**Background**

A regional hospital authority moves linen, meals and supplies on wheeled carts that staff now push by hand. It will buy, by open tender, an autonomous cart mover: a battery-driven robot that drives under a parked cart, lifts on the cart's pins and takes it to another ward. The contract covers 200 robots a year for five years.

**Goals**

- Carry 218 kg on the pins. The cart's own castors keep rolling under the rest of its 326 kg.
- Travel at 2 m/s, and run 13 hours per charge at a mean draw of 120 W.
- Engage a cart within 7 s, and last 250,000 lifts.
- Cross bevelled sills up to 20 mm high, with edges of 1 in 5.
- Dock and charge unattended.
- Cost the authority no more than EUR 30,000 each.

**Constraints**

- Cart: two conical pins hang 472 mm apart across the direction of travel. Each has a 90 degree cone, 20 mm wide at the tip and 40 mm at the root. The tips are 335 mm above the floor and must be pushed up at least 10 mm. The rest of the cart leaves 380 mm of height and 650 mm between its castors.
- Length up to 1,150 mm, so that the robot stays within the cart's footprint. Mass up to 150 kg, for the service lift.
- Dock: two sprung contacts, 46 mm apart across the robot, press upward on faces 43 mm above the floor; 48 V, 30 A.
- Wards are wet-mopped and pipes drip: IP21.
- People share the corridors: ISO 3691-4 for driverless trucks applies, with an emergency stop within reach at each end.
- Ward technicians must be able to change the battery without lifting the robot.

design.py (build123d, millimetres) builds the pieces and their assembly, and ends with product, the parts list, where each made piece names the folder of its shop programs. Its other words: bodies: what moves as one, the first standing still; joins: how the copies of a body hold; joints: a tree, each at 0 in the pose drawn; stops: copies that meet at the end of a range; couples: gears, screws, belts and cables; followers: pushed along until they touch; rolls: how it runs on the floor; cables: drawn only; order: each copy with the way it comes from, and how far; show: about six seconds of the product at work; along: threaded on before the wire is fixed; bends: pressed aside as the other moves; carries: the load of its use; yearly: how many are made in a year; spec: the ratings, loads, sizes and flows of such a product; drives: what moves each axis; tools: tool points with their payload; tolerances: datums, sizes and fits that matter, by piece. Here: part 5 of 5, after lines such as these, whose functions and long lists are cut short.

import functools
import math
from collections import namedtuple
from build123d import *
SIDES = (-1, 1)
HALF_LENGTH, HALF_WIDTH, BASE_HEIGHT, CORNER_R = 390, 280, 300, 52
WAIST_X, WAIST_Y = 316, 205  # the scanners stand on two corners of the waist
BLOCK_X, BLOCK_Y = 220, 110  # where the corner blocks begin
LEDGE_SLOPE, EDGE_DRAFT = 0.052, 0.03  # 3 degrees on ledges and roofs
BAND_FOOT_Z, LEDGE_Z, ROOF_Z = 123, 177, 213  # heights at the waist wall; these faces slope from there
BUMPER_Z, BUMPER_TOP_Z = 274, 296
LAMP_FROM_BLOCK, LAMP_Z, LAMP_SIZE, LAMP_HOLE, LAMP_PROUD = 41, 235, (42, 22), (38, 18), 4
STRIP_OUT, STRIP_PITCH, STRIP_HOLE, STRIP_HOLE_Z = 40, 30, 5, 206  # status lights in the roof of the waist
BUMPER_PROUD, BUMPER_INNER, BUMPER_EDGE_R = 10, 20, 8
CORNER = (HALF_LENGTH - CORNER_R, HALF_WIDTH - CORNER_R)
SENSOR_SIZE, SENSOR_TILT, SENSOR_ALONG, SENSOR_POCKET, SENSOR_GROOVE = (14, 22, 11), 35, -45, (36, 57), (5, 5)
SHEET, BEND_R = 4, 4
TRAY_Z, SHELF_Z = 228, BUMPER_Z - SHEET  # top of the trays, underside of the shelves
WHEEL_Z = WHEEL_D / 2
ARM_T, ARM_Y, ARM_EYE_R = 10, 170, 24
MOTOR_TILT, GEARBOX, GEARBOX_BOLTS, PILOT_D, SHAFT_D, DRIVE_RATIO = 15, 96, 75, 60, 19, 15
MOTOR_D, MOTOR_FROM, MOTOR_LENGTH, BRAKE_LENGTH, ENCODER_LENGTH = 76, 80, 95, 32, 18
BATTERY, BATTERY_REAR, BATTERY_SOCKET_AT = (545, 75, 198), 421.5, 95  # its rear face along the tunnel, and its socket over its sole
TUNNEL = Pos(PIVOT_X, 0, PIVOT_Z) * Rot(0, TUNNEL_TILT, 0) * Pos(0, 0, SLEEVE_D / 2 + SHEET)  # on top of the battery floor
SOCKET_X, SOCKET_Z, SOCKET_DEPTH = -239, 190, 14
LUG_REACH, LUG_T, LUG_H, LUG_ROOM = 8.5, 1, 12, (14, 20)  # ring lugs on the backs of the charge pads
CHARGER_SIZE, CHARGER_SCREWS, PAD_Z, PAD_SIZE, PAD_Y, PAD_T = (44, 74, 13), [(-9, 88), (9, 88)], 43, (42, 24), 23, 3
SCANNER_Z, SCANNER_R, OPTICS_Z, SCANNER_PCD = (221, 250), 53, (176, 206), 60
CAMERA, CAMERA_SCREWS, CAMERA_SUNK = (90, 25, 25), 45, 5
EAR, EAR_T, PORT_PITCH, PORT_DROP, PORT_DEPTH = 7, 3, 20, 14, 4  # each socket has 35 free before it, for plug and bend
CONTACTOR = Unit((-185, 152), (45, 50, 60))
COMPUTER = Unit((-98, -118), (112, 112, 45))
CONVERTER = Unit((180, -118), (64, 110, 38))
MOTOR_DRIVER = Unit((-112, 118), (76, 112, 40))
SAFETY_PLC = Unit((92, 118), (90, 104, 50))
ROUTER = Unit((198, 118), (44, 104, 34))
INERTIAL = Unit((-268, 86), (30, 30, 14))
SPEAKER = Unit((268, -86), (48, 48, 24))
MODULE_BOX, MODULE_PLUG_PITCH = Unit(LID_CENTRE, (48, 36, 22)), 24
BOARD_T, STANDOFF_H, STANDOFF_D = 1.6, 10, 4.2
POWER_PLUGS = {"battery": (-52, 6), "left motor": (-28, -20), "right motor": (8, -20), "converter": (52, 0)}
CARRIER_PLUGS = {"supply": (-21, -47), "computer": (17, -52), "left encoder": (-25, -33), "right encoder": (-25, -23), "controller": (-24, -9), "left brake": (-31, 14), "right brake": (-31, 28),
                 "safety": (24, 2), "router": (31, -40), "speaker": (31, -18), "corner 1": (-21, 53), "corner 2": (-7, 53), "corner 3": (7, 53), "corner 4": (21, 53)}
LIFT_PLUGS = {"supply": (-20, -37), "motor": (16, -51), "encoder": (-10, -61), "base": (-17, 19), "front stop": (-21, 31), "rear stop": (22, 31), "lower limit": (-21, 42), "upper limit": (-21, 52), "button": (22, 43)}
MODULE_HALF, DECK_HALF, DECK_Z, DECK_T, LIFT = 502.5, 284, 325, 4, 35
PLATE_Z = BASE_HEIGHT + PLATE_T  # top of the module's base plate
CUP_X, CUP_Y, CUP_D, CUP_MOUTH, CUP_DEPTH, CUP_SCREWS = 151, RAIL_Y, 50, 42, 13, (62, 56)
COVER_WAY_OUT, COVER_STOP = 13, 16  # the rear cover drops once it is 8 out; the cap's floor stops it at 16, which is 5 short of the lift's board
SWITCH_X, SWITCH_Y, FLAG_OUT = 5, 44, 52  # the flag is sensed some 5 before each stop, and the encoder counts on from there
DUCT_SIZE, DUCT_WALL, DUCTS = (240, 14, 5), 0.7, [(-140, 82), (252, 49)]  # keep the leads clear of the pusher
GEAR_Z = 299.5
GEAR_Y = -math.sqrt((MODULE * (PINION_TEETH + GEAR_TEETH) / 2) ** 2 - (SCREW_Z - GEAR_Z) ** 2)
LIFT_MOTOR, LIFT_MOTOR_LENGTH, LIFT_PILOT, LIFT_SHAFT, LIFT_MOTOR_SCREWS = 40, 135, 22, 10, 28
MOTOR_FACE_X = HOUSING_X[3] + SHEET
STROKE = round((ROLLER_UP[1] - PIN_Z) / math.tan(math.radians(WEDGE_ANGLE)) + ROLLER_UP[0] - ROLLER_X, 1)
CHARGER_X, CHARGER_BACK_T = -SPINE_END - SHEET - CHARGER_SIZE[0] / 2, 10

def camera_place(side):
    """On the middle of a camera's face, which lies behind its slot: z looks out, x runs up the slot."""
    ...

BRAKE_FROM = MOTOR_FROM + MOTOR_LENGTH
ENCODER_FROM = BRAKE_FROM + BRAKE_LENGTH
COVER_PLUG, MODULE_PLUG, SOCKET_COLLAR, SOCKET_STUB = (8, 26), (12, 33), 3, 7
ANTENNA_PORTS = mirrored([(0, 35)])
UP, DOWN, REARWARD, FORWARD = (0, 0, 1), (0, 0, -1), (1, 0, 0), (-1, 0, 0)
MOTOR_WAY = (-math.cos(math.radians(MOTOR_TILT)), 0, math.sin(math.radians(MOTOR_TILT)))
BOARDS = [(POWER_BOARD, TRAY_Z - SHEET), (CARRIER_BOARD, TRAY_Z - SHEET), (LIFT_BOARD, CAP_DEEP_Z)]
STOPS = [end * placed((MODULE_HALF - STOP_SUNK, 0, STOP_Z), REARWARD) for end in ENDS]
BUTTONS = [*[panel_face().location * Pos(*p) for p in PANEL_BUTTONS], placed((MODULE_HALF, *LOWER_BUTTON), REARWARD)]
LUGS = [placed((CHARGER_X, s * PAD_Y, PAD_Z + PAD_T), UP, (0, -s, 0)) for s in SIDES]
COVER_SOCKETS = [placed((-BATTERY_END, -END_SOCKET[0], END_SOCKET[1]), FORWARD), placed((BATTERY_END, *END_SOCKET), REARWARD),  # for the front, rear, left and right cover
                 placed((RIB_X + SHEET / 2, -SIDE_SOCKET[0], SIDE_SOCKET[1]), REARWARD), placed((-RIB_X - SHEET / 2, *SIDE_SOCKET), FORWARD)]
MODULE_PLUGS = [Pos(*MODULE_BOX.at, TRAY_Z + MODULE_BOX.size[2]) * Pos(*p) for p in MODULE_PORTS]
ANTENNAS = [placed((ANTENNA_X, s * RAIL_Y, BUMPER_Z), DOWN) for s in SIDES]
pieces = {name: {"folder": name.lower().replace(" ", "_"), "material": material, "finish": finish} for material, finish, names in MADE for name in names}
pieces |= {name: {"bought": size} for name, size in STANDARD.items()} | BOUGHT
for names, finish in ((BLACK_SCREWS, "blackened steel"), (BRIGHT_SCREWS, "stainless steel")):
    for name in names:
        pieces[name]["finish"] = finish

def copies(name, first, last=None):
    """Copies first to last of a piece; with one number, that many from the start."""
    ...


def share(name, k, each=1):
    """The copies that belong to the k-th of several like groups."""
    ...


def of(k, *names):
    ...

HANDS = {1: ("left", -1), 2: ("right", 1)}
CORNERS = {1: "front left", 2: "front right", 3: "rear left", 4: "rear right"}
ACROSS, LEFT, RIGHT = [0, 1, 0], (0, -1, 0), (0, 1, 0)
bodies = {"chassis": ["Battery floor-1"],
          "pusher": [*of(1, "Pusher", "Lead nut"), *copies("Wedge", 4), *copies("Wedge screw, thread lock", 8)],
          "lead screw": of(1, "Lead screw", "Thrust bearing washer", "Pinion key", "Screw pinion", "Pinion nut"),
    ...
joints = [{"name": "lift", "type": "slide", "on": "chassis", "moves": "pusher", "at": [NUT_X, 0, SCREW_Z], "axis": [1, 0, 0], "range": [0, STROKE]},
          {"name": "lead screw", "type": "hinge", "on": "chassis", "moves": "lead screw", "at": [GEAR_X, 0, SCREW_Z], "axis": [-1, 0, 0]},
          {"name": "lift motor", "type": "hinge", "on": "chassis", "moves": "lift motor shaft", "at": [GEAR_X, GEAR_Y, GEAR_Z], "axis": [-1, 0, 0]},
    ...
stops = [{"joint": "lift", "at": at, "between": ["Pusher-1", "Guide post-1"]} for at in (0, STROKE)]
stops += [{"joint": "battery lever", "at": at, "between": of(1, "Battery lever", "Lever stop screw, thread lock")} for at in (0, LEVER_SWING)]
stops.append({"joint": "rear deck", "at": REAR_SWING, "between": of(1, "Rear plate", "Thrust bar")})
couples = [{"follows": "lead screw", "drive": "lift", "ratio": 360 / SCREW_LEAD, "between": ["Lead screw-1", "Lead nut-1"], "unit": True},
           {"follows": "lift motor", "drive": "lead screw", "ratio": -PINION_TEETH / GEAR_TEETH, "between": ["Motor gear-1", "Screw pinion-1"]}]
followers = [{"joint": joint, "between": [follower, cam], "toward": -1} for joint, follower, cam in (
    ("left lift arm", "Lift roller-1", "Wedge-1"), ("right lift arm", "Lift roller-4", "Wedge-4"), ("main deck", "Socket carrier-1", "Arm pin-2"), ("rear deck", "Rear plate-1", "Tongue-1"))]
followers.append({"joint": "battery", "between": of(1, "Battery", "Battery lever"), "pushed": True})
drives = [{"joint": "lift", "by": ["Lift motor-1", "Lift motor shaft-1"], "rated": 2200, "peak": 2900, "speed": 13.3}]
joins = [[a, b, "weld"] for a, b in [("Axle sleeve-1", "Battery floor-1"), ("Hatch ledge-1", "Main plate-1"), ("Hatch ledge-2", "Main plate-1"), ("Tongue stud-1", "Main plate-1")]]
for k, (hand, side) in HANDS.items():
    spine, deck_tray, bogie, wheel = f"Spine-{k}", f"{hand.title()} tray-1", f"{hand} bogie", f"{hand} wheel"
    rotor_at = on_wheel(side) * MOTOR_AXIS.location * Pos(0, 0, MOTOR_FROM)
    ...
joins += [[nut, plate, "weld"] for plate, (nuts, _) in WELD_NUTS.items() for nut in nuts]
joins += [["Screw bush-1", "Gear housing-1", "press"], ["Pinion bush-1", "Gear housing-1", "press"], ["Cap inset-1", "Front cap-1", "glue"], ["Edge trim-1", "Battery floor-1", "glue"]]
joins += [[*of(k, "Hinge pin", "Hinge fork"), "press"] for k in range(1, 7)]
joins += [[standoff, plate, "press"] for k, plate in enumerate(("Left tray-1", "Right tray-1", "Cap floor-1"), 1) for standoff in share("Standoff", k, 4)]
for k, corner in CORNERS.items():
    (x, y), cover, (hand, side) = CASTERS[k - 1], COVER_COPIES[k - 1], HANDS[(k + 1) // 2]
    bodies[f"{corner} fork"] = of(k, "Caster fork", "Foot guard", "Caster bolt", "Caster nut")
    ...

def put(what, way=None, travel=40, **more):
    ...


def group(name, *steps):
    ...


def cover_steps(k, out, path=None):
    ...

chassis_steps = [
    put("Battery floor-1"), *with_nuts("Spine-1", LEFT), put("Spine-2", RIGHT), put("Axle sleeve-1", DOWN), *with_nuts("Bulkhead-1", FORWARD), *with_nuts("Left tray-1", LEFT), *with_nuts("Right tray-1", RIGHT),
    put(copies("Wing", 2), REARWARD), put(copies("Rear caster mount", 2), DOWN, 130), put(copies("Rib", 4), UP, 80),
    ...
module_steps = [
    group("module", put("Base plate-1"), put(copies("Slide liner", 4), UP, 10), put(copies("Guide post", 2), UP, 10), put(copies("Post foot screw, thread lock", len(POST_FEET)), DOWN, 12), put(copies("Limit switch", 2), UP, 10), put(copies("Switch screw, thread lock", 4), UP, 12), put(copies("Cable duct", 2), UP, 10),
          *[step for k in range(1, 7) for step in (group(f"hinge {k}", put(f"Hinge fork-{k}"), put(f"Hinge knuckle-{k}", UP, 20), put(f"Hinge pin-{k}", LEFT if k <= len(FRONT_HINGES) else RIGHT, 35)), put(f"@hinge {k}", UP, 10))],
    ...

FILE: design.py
# Later on, the side covers come off with the deck raised.
closing_steps = [
    *[put(f"Cover plug-{k}", tuple(Plane(place).z_dir), 10) for k, place in enumerate(COVER_SOCKETS, 1)],
    *cover_steps(3, LEFT), *cover_steps(4, RIGHT), *cover_steps(1, FORWARD),
    *[put(share(name, k, 2), way, 20) for name in ("Cover washer", "Cover screw, nylon patch") for k, way in enumerate((FORWARD, LEFT, RIGHT), 1)],
    group("main deck", put("Main plate-1"), put(copies("Deck stringer", 2), DOWN, 45), put(copies("Deck channel", 2), DOWN, 20), put(copies("Hatch ledge", 2), DOWN, 10), put("Tongue stud-1", DOWN, 10),
          group("hatch", put("Hatch-1"), put(copies("Hatch stud", 4), DOWN, 10)), put("@hatch", UP, 20), put(copies("Hatch nut", 4), DOWN, 12),
          put("Tongue-1", DOWN, 15), put("Tongue stud nut-1", DOWN, 12), put("Deck screw, thread lock-15", UP, 20), put("Tongue nut-1", DOWN, 12),
          put(copies("Cart socket", 2), DOWN, 25), put(copies("Socket carrier", 2), DOWN, 25), put(copies("Deck screw, thread lock", 7, 14), UP, 20)),
    put("@main deck", UP, 60),
    group("rear deck", put("Rear plate-1"), put(copies("Rest pad", 2), DOWN, 20), put("Rest pad screw-1", LEFT, 15), put("Rest pad screw-2", RIGHT, 15)), put("@rear deck", UP, 40),
    put([*copies("Deck screw, thread lock", 6), *copies("Deck screw, thread lock", 16, 21)], UP, 20),
    put("Battery-1", tuple(Plane(TUNNEL).x_dir), BATTERY[0] + 220), put(of(1, "Lever washer", "Lever stop screw, thread lock"), LEFT, 15),
    group("lever", put("Battery lever-1"), put("Lock pin nut-1", LEFT, 10), put(of(1, "Lock pin body", "Lock pin"), LEFT, 30)), put("@lever", path=[[0, -14, 0], [200, 0, 0]]), put("Lever screw, thread lock-1", LEFT, 30),
    *cover_steps(2, REARWARD, [[COVER_WAY_OUT, 0, 0], [0, 0, -23], [175, 0, 0]]), put(copies("Cover catch", 2), REARWARD, 20),  # the rear cover ducks under the rear cap
]

# 48 V, 60 A: battery -> connector -> power board. The charge pads' studs lead to the battery's charge port, which is dead until it docks.
#   The power button wakes the battery through two signal contacts; two more carry its CAN bus to the motor controller.
#   A 30 A fuse for each side -> that channel of the motor controller -> contactor -> motor (12 A, 24 A at peak).
#   10 A fuse -> converter. The board's inlet plug bears the rated 30 A, and 60 A for the seconds of a peak.
# 24 V, 15 A, on 1.5 mm2: converter -> module plug -> lift board (10 A fuse: lift motor 5.3 A, 7 A at peak, and its encoder; 0.5 A fuse: limit switches, lowering button), and
#   converter -> carrier board, with a fuse for each branch: computer 3 A, safety controller 3 A, router 1 A, each corner 0.75 A.
#   A corner's RS-485 lead reaches its two proximity sensors and the socket of one cover, with that cover's lamps and strip.
#   The safety controller feeds the scanners, the contactors' coils, the brakes and the control panel.
# 5 V, 1.5 A: computer -> cameras and inertial sensor; carrier board -> Hall sensors and encoders of the wheels.
#   The encoders' RS-422 pairs go on to the motor controller and to the safety controller's motion module, which sees a broken lead.
# Ethernet: the router joins computer, safety controller and both scanners.
# Stop circuit: both emergency stops lie in series on two channels, through the lift board to the safety controller. It stops on two channels and reads each back:
#   wheels by the contactors and by the motor controller's STO inputs, brakes on their plus and on their minus side, the lift by two force-guided relays in series.
#   The lift takes its orders over the safety controller's CAN gateway.
# Each cover's lead has a service loop and parts at its own plug. Ties, and the plugs on units and boards, are left out
RED, DARK, ORANGE, YELLOW, GREY, NETWORK = [f"{colour} rubber" for colour in ("red", "black", "orange", "yellow", "grey", "green")]
BEND = 3.3  # radius of a bend, in diameters


def lead(d, finish, *corners, on=None, moving=0):
    """A cable along straight runs with round bends; its last `moving` corners ride on the body `on`."""
    corners = [Vector(c) for c in corners]
    ways = [(b - a).normalized() for a, b in zip(corners, corners[1:])]
    through = [(0, corners[0], ways[0])]
    for k, (before, after) in enumerate(zip(ways, ways[1:]), 1):
        back = BEND * d * math.tan(math.radians(before.get_angle(after)) / 2)
        through += [(k, corners[k] - before * back, before), (k, corners[k] + after * back, after)]
    through.append((len(ways), corners[-1], ways[-1]))
    return {"d": d, "finish": finish, "through": [[on if k >= len(corners) - moving else "chassis", [round(v, 2) for v in at], [round(v, 4) for v in way]] for k, at, way in through]}


def port(box, way, k=0):
    """The k-th socket from the middle of a unit's front (way -1) or rear side."""
    return box.at[0] + way * (box.size[0] / 2 - PORT_DEPTH), box.at[1] + k * PORT_PITCH, TRAY_Z + max(box.size[2] - PORT_DROP, box.size[2] / 2)


def plug(k, plugs, name, dy=0):
    box, z = BOARDS[k]
    return box.at[0] + plugs[name][0], box.at[1] + plugs[name][1] + dy, z + STANDOFF_H + BOARD_T


power, carrier, lift = [functools.partial(plug, k, plugs) for k, plugs in enumerate((POWER_PLUGS, CARRIER_PLUGS, LIFT_PLUGS))]


def terminal(side, face, dx):
    """On a contactor's inner (face -1) or outer side."""
    return CONTACTOR.at[0] + dx, side * (CONTACTOR.at[1] + face * CONTACTOR.size[1] / 2), TRAY_Z + CONTACTOR.size[2] - 24


def on_motor(side, length, inward=0, above=0):
    return tuple(Vector(0, side * (ARM_Y - ARM_T - GEARBOX / 2 - inward), WHEEL_Z) + Vector(MOTOR_WAY) * length + Vector(MOTOR_WAY[2], 0, -MOTOR_WAY[0]) * above)


LOOP_Z = 205  # under the trays, each lead to a bogie lies in a loop that gives way over the whole swing


def motor_loop(side):
    return [(-195, side * 80, LOOP_Z + 4), (-240, side * 72, LOOP_Z - 3), (-240, side * 72, 164), on_motor(side, BRAKE_FROM, MOTOR_D / 2 + 2)]


def encoder_loop(side):
    return [(-270, side * 100, LOOP_Z), (-270, side * 112, 172), on_motor(side, ENCODER_FROM + ENCODER_LENGTH)]


def brake_loop(side):
    return [(-125, side * 86, LOOP_Z), (-125, side * 112, LOOP_Z), (-174, side * 112, LOOP_Z), on_motor(side, BRAKE_FROM + 20, 0, MOTOR_D / 2 - 2)]


def on(place, x, y, z):
    return tuple((place * Pos(x, y, z)).position)


def at_corner(sx, sy, corners):
    return [(sx * x, sy * y, z) for x, y, z in corners]


SIDE_LAMP, END_LAMP = (BLOCK_X + LAMP_FROM_BLOCK, HALF_WIDTH - 10), (HALF_LENGTH - 10, BLOCK_Y + LAMP_FROM_BLOCK)
STRIP_Z = ROOF_Z + LEDGE_SLOPE * STRIP_OUT - 1.5
SCANNER_PLUG = (WAIST_X - (SCANNER_R + 11) / math.sqrt(2), WAIST_Y - (SCANNER_R + 11) / math.sqrt(2), SCANNER_Z[1] - 10)


def behind(k):
    """The wire side of a cover's socket."""
    return on(COVER_SOCKETS[k - 1], 0, 0, -SHEET - 2)


def plugged(k):
    return on(COVER_SOCKETS[k - 1], 0, 0, SOCKET_COLLAR + COVER_PLUG[1])


def module_port(side):
    return MODULE_BOX.at[0] + side * MODULE_PLUG_PITCH / 2, MODULE_BOX.at[1] - MODULE_BOX.size[1] / 2, TRAY_Z + MODULE_BOX.size[2] - 8


def antenna_port(side):
    return ROUTER.at[0], ROUTER.at[1] + side * abs(ANTENNA_PORTS[0][1]), TRAY_Z + ROUTER.size[2] + 8


def in_duct(k, dy):
    """Both ends of a lead's run through a duct, from the rear."""
    return [(DUCTS[k][0] + way * (DUCT_SIZE[0] / 2 + 12), DUCTS[k][1] + dy, PLATE_Z + DUCT_SIZE[2] / 2) for way in (1, -1)]


GROOVE_Z = BUMPER_Z + SENSOR_GROOVE[1] / 2

SIDE_GROOVE = [(CORNER[0] + SENSOR_ALONG, CORNER[1] + out, GROOVE_Z) for out in (BUMPER_INNER - 14, SENSOR_POCKET[0] + 0.2)]
END_GROOVE = [(CORNER[0] + out, CORNER[1] + SENSOR_ALONG, GROOVE_Z) for out in (BUMPER_INNER - 14, SENSOR_POCKET[0] + 0.2)]
SOCKET_CORNERS = {1: (-1, -1), 2: (1, 1), 3: (1, -1), 4: (-1, 1)}
SCANNER_NETWORK = (SCANNER_PLUG[0] - 8, SCANNER_PLUG[1] + 8, SCANNER_PLUG[2])


cables = [
    lead(7, ORANGE, terminal(-1, -1, -12), (-196, -84, 264), *motor_loop(-1), on="left bogie", moving=1),  # left motor
    lead(7, ORANGE, terminal(1, -1, -12), (-196, 84, 264), *motor_loop(1), on="right bogie", moving=1),  # right motor
    lead(7, ORANGE, port(MOTOR_DRIVER, -1, -2), (-169, 82, 253), (-203, 73, 285), (-240, 65, 286), (-241, -192, 284), (-177, -200, 269), terminal(-1, 1, 12)),  # phases, left
    lead(7, ORANGE, port(MOTOR_DRIVER, 1, 2), (-55, 159, 255), (-55, 204, 263), (-173, 204, 263), terminal(1, 1, 12)),  # phases, right
    lead(5, RED, (-262, -8, SOCKET_Z + 20), (-262, -8, 245), (-262, -80, 245), (-204, -80, 245), (-195, -57, 244), (0, -58, 255), (0, -108, 258), power("battery", 3.6)),  # battery
    lead(5, DARK, (-276, -8, SOCKET_Z + 20), (-276, -8, 251), (-243, -87, 251), (-167, -58, 251), (6, -56, 266), (0, -116, 266), power("battery", -3.6)),  # battery
    lead(5, RED, power("left motor", 3.6), (26, -128, 276), (-259, -96, 281), (-260, 91, 280), (-255, 115, 247), (-195, 123, 245), (-172, 99, 254), port(MOTOR_DRIVER, -1, -1)),  # 48 V, left channel
    lead(5, DARK, power("left motor", -3.6), (13, -144, 291), (-260, -129, 287), (-249, 110, 287), (-251, 121, 252), port(MOTOR_DRIVER, -1)),  # 48 V, left channel
    lead(5, RED, power("right motor", 3.6), (53, -135, 288), (-285, -112, 290), (-273, 73, 276), (-51, 53, 292), (-49, 75, 255), port(MOTOR_DRIVER, 1, -2)),  # 48 V, right channel
    lead(5, DARK, power("right motor", -3.6), (55, -142, 289), (-296, -117, 290), (-271, 107, 291), (-45, 96, 289), (-46, 98, 254), port(MOTOR_DRIVER, 1, -1)),  # 48 V, right channel
    lead(5, RED, on(LUGS[0], LUG_REACH, 0, LUG_H), (CHARGER_X, -15, 90), (CHARGER_X, -PAD_Y, SOCKET_Z - 30), (-269, -PAD_Y, SOCKET_Z - 30), (-262, -PAD_Y, SOCKET_Z - 20)),  # charge pad
    lead(5, DARK, on(LUGS[1], LUG_REACH, 0, LUG_H), (CHARGER_X, 15, 90), (CHARGER_X, PAD_Y, SOCKET_Z - 30), (-269, PAD_Y, SOCKET_Z - 30), (-262, PAD_Y, SOCKET_Z - 20)),  # charge pad
    lead(5, DARK, power("converter"), (105, -118, 252), port(CONVERTER, -1)),  # converter in
    lead(5, GREY, port(CONVERTER, -1, 1), (111, -98, 249), (102, -96, 274), (-247, -72, 281), (-239, 52, 279), (-34, 70, 282), carrier("supply")),  # 24 V to the carrier board
    lead(5, GREY, port(CONVERTER, -1, -1), (127, -138, 252), (126, -169, 272), (-147, -118, 285), (-289, -108, 276), (-287, 47, 283), (256, 53, 284), (250, 59, 243), module_port(-1)),  # 24 V to the module
    lead(5, GREY, on(MODULE_PLUGS[0], 0, 0, MODULE_PLUG[1]), (253, 100, 314), (287, 97, 313), (345, 89, 310), (418, 88, 309), lift("supply")),  # 24 V to the lift
    lead(4, NETWORK, carrier("left encoder"), (-42, 92, 273), (-250, 81, 281), (-249, -79, 277), (-189, -80, 289), (-191, -97, LOOP_Z), *encoder_loop(-1), on="left bogie", moving=3),  # left encoder
    lead(3, GREY, carrier("left brake"), (-42, 139, 291), (-266, 134, 289), (-254, -82, 282), (-187, -90, 274), (-180, -86, LOOP_Z), *brake_loop(-1), on="left bogie", moving=4),  # left brake
    lead(4, NETWORK, carrier("right encoder"), (-40, 105, 273), (-169, 89, 272), (-204, 88, LOOP_Z), *encoder_loop(1), on="right bogie", moving=3),  # right encoder
    lead(3, GREY, carrier("right brake"), (-44, 151, 278), (-187, 92, 276), (-183, 93, LOOP_Z), *brake_loop(1), on="right bogie", moving=4),  # right brake
    lead(5, GREY, port(MOTOR_DRIVER, 1), (-36, 119, 254), carrier("controller")),  # feedback and CAN
    lead(5, GREY, port(SAFETY_PLC, -1), (8, 119, 264), carrier("safety")),  # supply and encoder signals for the safety controller
    lead(5, GREY, port(COMPUTER, -1, 2), (-193, -78, 268), (-239, -59, 291), (-239, 74, 291), (-2, 74, 286), carrier("computer")),  # computer
    lead(4, NETWORK, port(COMPUTER, 1, 2), (-15, -78, 257), (-14, -74, 284), (-246, -85, 290), (-246, 47, 289), (152, 54, 289), (152, 78, 248), port(ROUTER, -1, -2)),  # Ethernet, computer
    lead(3, NETWORK, port(SAFETY_PLC, 1, -1), (148, 98, 264), (164, 98, 248), port(ROUTER, -1, -1)),  # Ethernet, safety controller
    lead(4, NETWORK, port(ROUTER, -1, 1), (150, 138, 248), (150, 147, 282), (-274, 119, 284), (-275, -107, 292), (-241, -135, 236), at_corner(-1, -1, [SCANNER_NETWORK])[0]),  # Ethernet, front scanner
    lead(4, NETWORK, port(ROUTER, -1, 2), (152, 158, 248), (152, 187, 246), (243, 175, 246), SCANNER_NETWORK),  # Ethernet, rear scanner
    lead(3, DARK, carrier("router"), (17, 82, 282), (152, 118, 283), (152, 111, 248), port(ROUTER, -1)),  # router
    lead(3, DARK, carrier("speaker"), (17, 104, 281), (-269, 105, 281), (-272, -63, 278), (265, -64, 288), (267, -86, 270), (*SPEAKER.at, TRAY_Z + SPEAKER.size[2])),  # speaker
    lead(3, YELLOW, port(SAFETY_PLC, -1, -2), (-244, 78, 292), (-241, -176, 292), (-201, -187, 267), terminal(-1, 1, -15)),  # left coil
    lead(3, YELLOW, port(SAFETY_PLC, -1, 2), (29, 158, 264), (29, 188, 265), (-180, 188, 269), (-200, 188, 264), terminal(1, 1, -15)),  # right coil
    lead(5, YELLOW, port(SAFETY_PLC, -1, -1), (18, 98, 266), (-62, 90, 280), (-265, 102, 281), (-267, -51, 279), (-263, -152, 229), at_corner(-1, -1, [SCANNER_PLUG])[0]),  # front scanner
    lead(5, YELLOW, port(SAFETY_PLC, 1), (162, 119, 265), (175, 126, 283), (256, 123, 283), (256, 128, 245), SCANNER_PLUG),  # rear scanner
    lead(4, GREY, port(SAFETY_PLC, -1, 1), (-32, 138, 264), (-32, 83, 267), (-248, 84, 291), (-254, -110, 289), (287, -107, 291), (292, -104, 254), (301, -189, 255), on(BUTTONS[3], 0, 0, -18)),  # control panel
    lead(3, DARK, (-290, -8, SOCKET_Z + 20), (-289, -8, 256), (-264, -8, 256), (-258, -183, 254), (261, -183, 253), on(BUTTONS[2], 0, 0, -18)),  # battery on
    lead(3, GREY, (-290, 8, SOCKET_Z + 20), (-296, 8, 279), (-296, 123, 280), (-52, 138, 281), (-52, 138, 254), port(MOTOR_DRIVER, 1, 1)),  # battery CAN
    lead(3, GREY, on(BUTTONS[3], 3, 0, -18), (342, -210, 252), (326, -236, 235), on(BUTTONS[0], -3, 0, -18)),  # reset button to key switch
    lead(3, GREY, on(BUTTONS[0], 3, 0, -18), (336, -237, 235), (345, -218, 235), on(BUTTONS[1], 0, 0, -18)),  # key switch to brake release button
    lead(5, YELLOW, port(SAFETY_PLC, 1, 2), (158, 158, 264), (170, 135, 285), (172, 66, 289), (278, 62, 289), (278, 60, 242), module_port(1)),  # stop circuit and signals to the module
    lead(5, YELLOW, on(MODULE_PLUGS[1], 0, 0, MODULE_PLUG[1]), (278, 100, 317), (339, 118, 310), (420, 134, 307), lift("base")),  # stop circuit and signals to the lift
    lead(4, DARK, port(COMPUTER, -1, 0), (-204, -118, 258), (-213, -109, 279), (-318, -85, 282), (-316, -84, 166), (-338, -85, 164), on(camera_place(-1).location, CAMERA[0] / 2, 0, -CAMERA[2] / 2)),  # left camera
    lead(4, DARK, port(COMPUTER, -1, 1), (-183, -98, 261), (-199, -92, 278), (-320, -82, 281), (-318, 84, 277), (-314, 84, 168), (-339, 85, 167), on(camera_place(1).location, CAMERA[0] / 2, 0, -CAMERA[2] / 2)),  # right camera
    lead(3, DARK, port(COMPUTER, 1, 1), (-24, -107, 255), (-9, -82, 275), (-253, -50, 279), (-256, 62, 279), (-236, 69, 250), (-235, 86, 235), port(INERTIAL, 1)),  # inertial sensor
    lead(2, DARK, antenna_port(-1), (197, 84, 292), (-255, 88, 280), (-246, -211, 286), (30, -210, 283), (40, -234, 260), on(ANTENNAS[0], -45, 0, 3)),  # left antenna
    lead(2, DARK, antenna_port(1), (198, 153, 284), (170, 210, 277), (165, 236, 264), on(ANTENNAS[1], 45, 0, 3)),  # right antenna
    lead(3, DARK, carrier("corner 1"), (-35, 171, 284), (-268, 173, 288), (-270, -98, 285), (-284, -124, 251), behind(1)),  # front left corner
    lead(3, DARK, carrier("corner 2"), (-21, 171, 250), (-22, 194, 242), behind(4)),  # front right corner
    lead(3, DARK, carrier("corner 3"), (-8, 170, 290), (-254, 169, 286), (-260, -132, 292), (152, -158, 287), (181, -199, 252), behind(3)),  # rear left corner
    lead(3, DARK, carrier("corner 4"), (7, 171, 250), (30, 190, 252), (245, 178, 254), (255, 140, 256), (290, 125, 256), behind(2)),  # rear right corner
    lead(4, ORANGE, lift("motor"), (461, 72, 296), (479, 58, 296), (478, -149, 301), (MOTOR_FACE_X + LIFT_MOTOR - 1, GEAR_Y - 120, GEAR_Z)),  # lift motor
    lead(3, NETWORK, lift("encoder"), (433, 62, 296), (477, 41, 293), (484, -175, 298), (MOTOR_FACE_X + LIFT_MOTOR - 5, GEAR_Y - 147, GEAR_Z)),  # lift encoder
    lead(3, YELLOW, lift("rear stop"), (464, 156, 314), (438, 60, 314), (438, 4, 312), on(STOPS[1], 4, 0, -28)),  # rear emergency stop
    lead(3, YELLOW, lift("front stop"), (426, 156, 313), (433, 61, 305), *in_duct(1, 3.5), (96, 102, 306), *in_duct(0, 0), (-331, 106, 315), (-410, 111, 308), (-410, 0, 311), on(STOPS[0], 0, 0, -28)),  # front emergency stop
    lead(3, DARK, lift("lower limit"), (421, 167, 309), (400, 56, 312), *in_duct(1, 0), (94, 82, 306), (5, 83, 306), (SWITCH_X, SWITCH_Y + 26, PLATE_Z + 3)),  # lower limit switch
    lead(3, DARK, lift("upper limit"), (421, 177, 313), (409, 53, 315), *in_duct(1, -3.5), (105, 58, 310), (98, 82, 310), (80, 84, 310), (SWITCH_X + STROKE, SWITCH_Y + 26, PLATE_Z + 3)),  # upper limit switch
    lead(3, DARK, lift("button"), (464, 168, 300), (478, 140, 296), (472, 20, 289), on(BUTTONS[4], 0, 0, -18)),  # lowering button
    *[lead(3, DARK, *at_corner(s, s, [plugged(2), (356, 125, 247), (354, -39, 258), (354, 4, 235), (354, 100, 234), (366, 151, 239), (*END_LAMP, LAMP_Z + 4)])) for s in SIDES],  # plug to the end cover
    *[lead(3, DARK, *at_corner(s, -s, [at_corner(1, -1, [plugged(3)])[0], (274, 210, 252), (260, 244, 246), (193, 250, 246), (162, 250, 223), (251, 256, 231), (SIDE_LAMP[0] - 10, SIDE_LAMP[1], LAMP_Z + 4)])) for s in SIDES],  # plug to the side cover
    *[lead(3, DARK, *at_corner(s, s, [(END_LAMP[0], END_LAMP[1] - 10, LAMP_Z - 4), (368, 125, 226), (368, -125, 226), (END_LAMP[0], 10 - END_LAMP[1], LAMP_Z - 4)])) for s in SIDES],  # lamp to lamp, ends
    *[lead(3, DARK, *at_corner(1, s, [(SIDE_LAMP[0] - 10, SIDE_LAMP[1], LAMP_Z - 4), (236, 256, 226), (-236, 256, 226), (10 - SIDE_LAMP[0], SIDE_LAMP[1], LAMP_Z - 4)])) for s in SIDES],  # lamp to lamp, sides
    *[lead(3, DARK, behind(k), *at_corner(*SOCKET_CORNERS[k], [(292, 120, 256), (286, 118, 280), *way])) for k in (1, 2) for way in ([(302, 200, 279), *SIDE_GROOVE], [(310, 190, 279), *END_GROOVE])],  # proximity sensors
    *[lead(3, DARK, behind(k), *at_corner(*SOCKET_CORNERS[k], [(205, 211, 254), (214, 210, 280), *way])) for k in (3, 4) for way in ([(270, 222, 280), *SIDE_GROOVE], [(290, 194, 280), *END_GROOVE])],  # proximity sensors
    *[lead(3, DARK, *at_corner(*corner, [(*SIDE_LAMP, LAMP_Z - 4), (265, 194, 231), (271, 194, 204), (271, WAIST_Y + STRIP_OUT, STRIP_Z - 0.5), (190, WAIST_Y + STRIP_OUT, STRIP_Z)])) for corner in ((1, -1), (-1, 1))],  # side strip
    *[lead(3, DARK, *at_corner(*corner, [(*END_LAMP, LAMP_Z - 4), (304, 155, 231), (306, 160, 204), (WAIST_X + STRIP_OUT, 160, STRIP_Z - 0.5), (WAIST_X + STRIP_OUT, 100, STRIP_Z)])) for corner in ((1, -1), (-1, 1))],  # end strip
]

PAYLOAD = 218  # kg on the deck: the base's 250 less the module; the cart's own wheels carry the rest of its 326
product = {
    "name": "Autonomous cart mover robot",
    "yearly": 200,
    "pieces": pieces, "bodies": bodies, "joins": joins, "joints": joints, "stops": stops, "couples": couples, "followers": followers, "drives": drives, "cables": cables,
    "tools": [{"on": f"Cart socket-{k}", "at": [CUP_X, side * CUP_Y, DECK_Z - CUP_DEPTH], "payload_kg": PAYLOAD / 2} for k, (_, side) in HANDS.items()],
    "carries": [{"on": copies("Cart socket", 2), "newtons": round(PAYLOAD * 9.81)}],
    "rolls": {"along": list(FORWARD), "wheels": [*[[f"{hand} wheel", f"Wheel tread-{k}"] for k, (hand, _) in HANDS.items()], *[[f"{corner} caster wheel", f"Caster tread-{k}"] for k, corner in CORNERS.items()]]},
    "bends": [[f"Bogie buffer-{n}", f"Bogie arm-{k}"] for k in HANDS for n in (k, k + 2)],
    "tolerances": {"together": [["Gear housing", "Motor plate"], ["Thrust bar", "Base plate"]]},
    "order": [*chassis_steps, *module_steps, *closing_steps],
    "show": [{"move": {"roll": 400}, "seconds": 1.5}, {"move": {"lift": STROKE}, "seconds": 1.5}, {"move": {"roll": 0}, "seconds": 1.5}, {"move": {"lift": 0}, "seconds": 1.5}],
    "spec": {"size": [2 * MODULE_HALF, 580, DECK_Z], "grams": 128000, "volts": 48, "watts": 120, "run_hours": 13, "ip": 21},
}
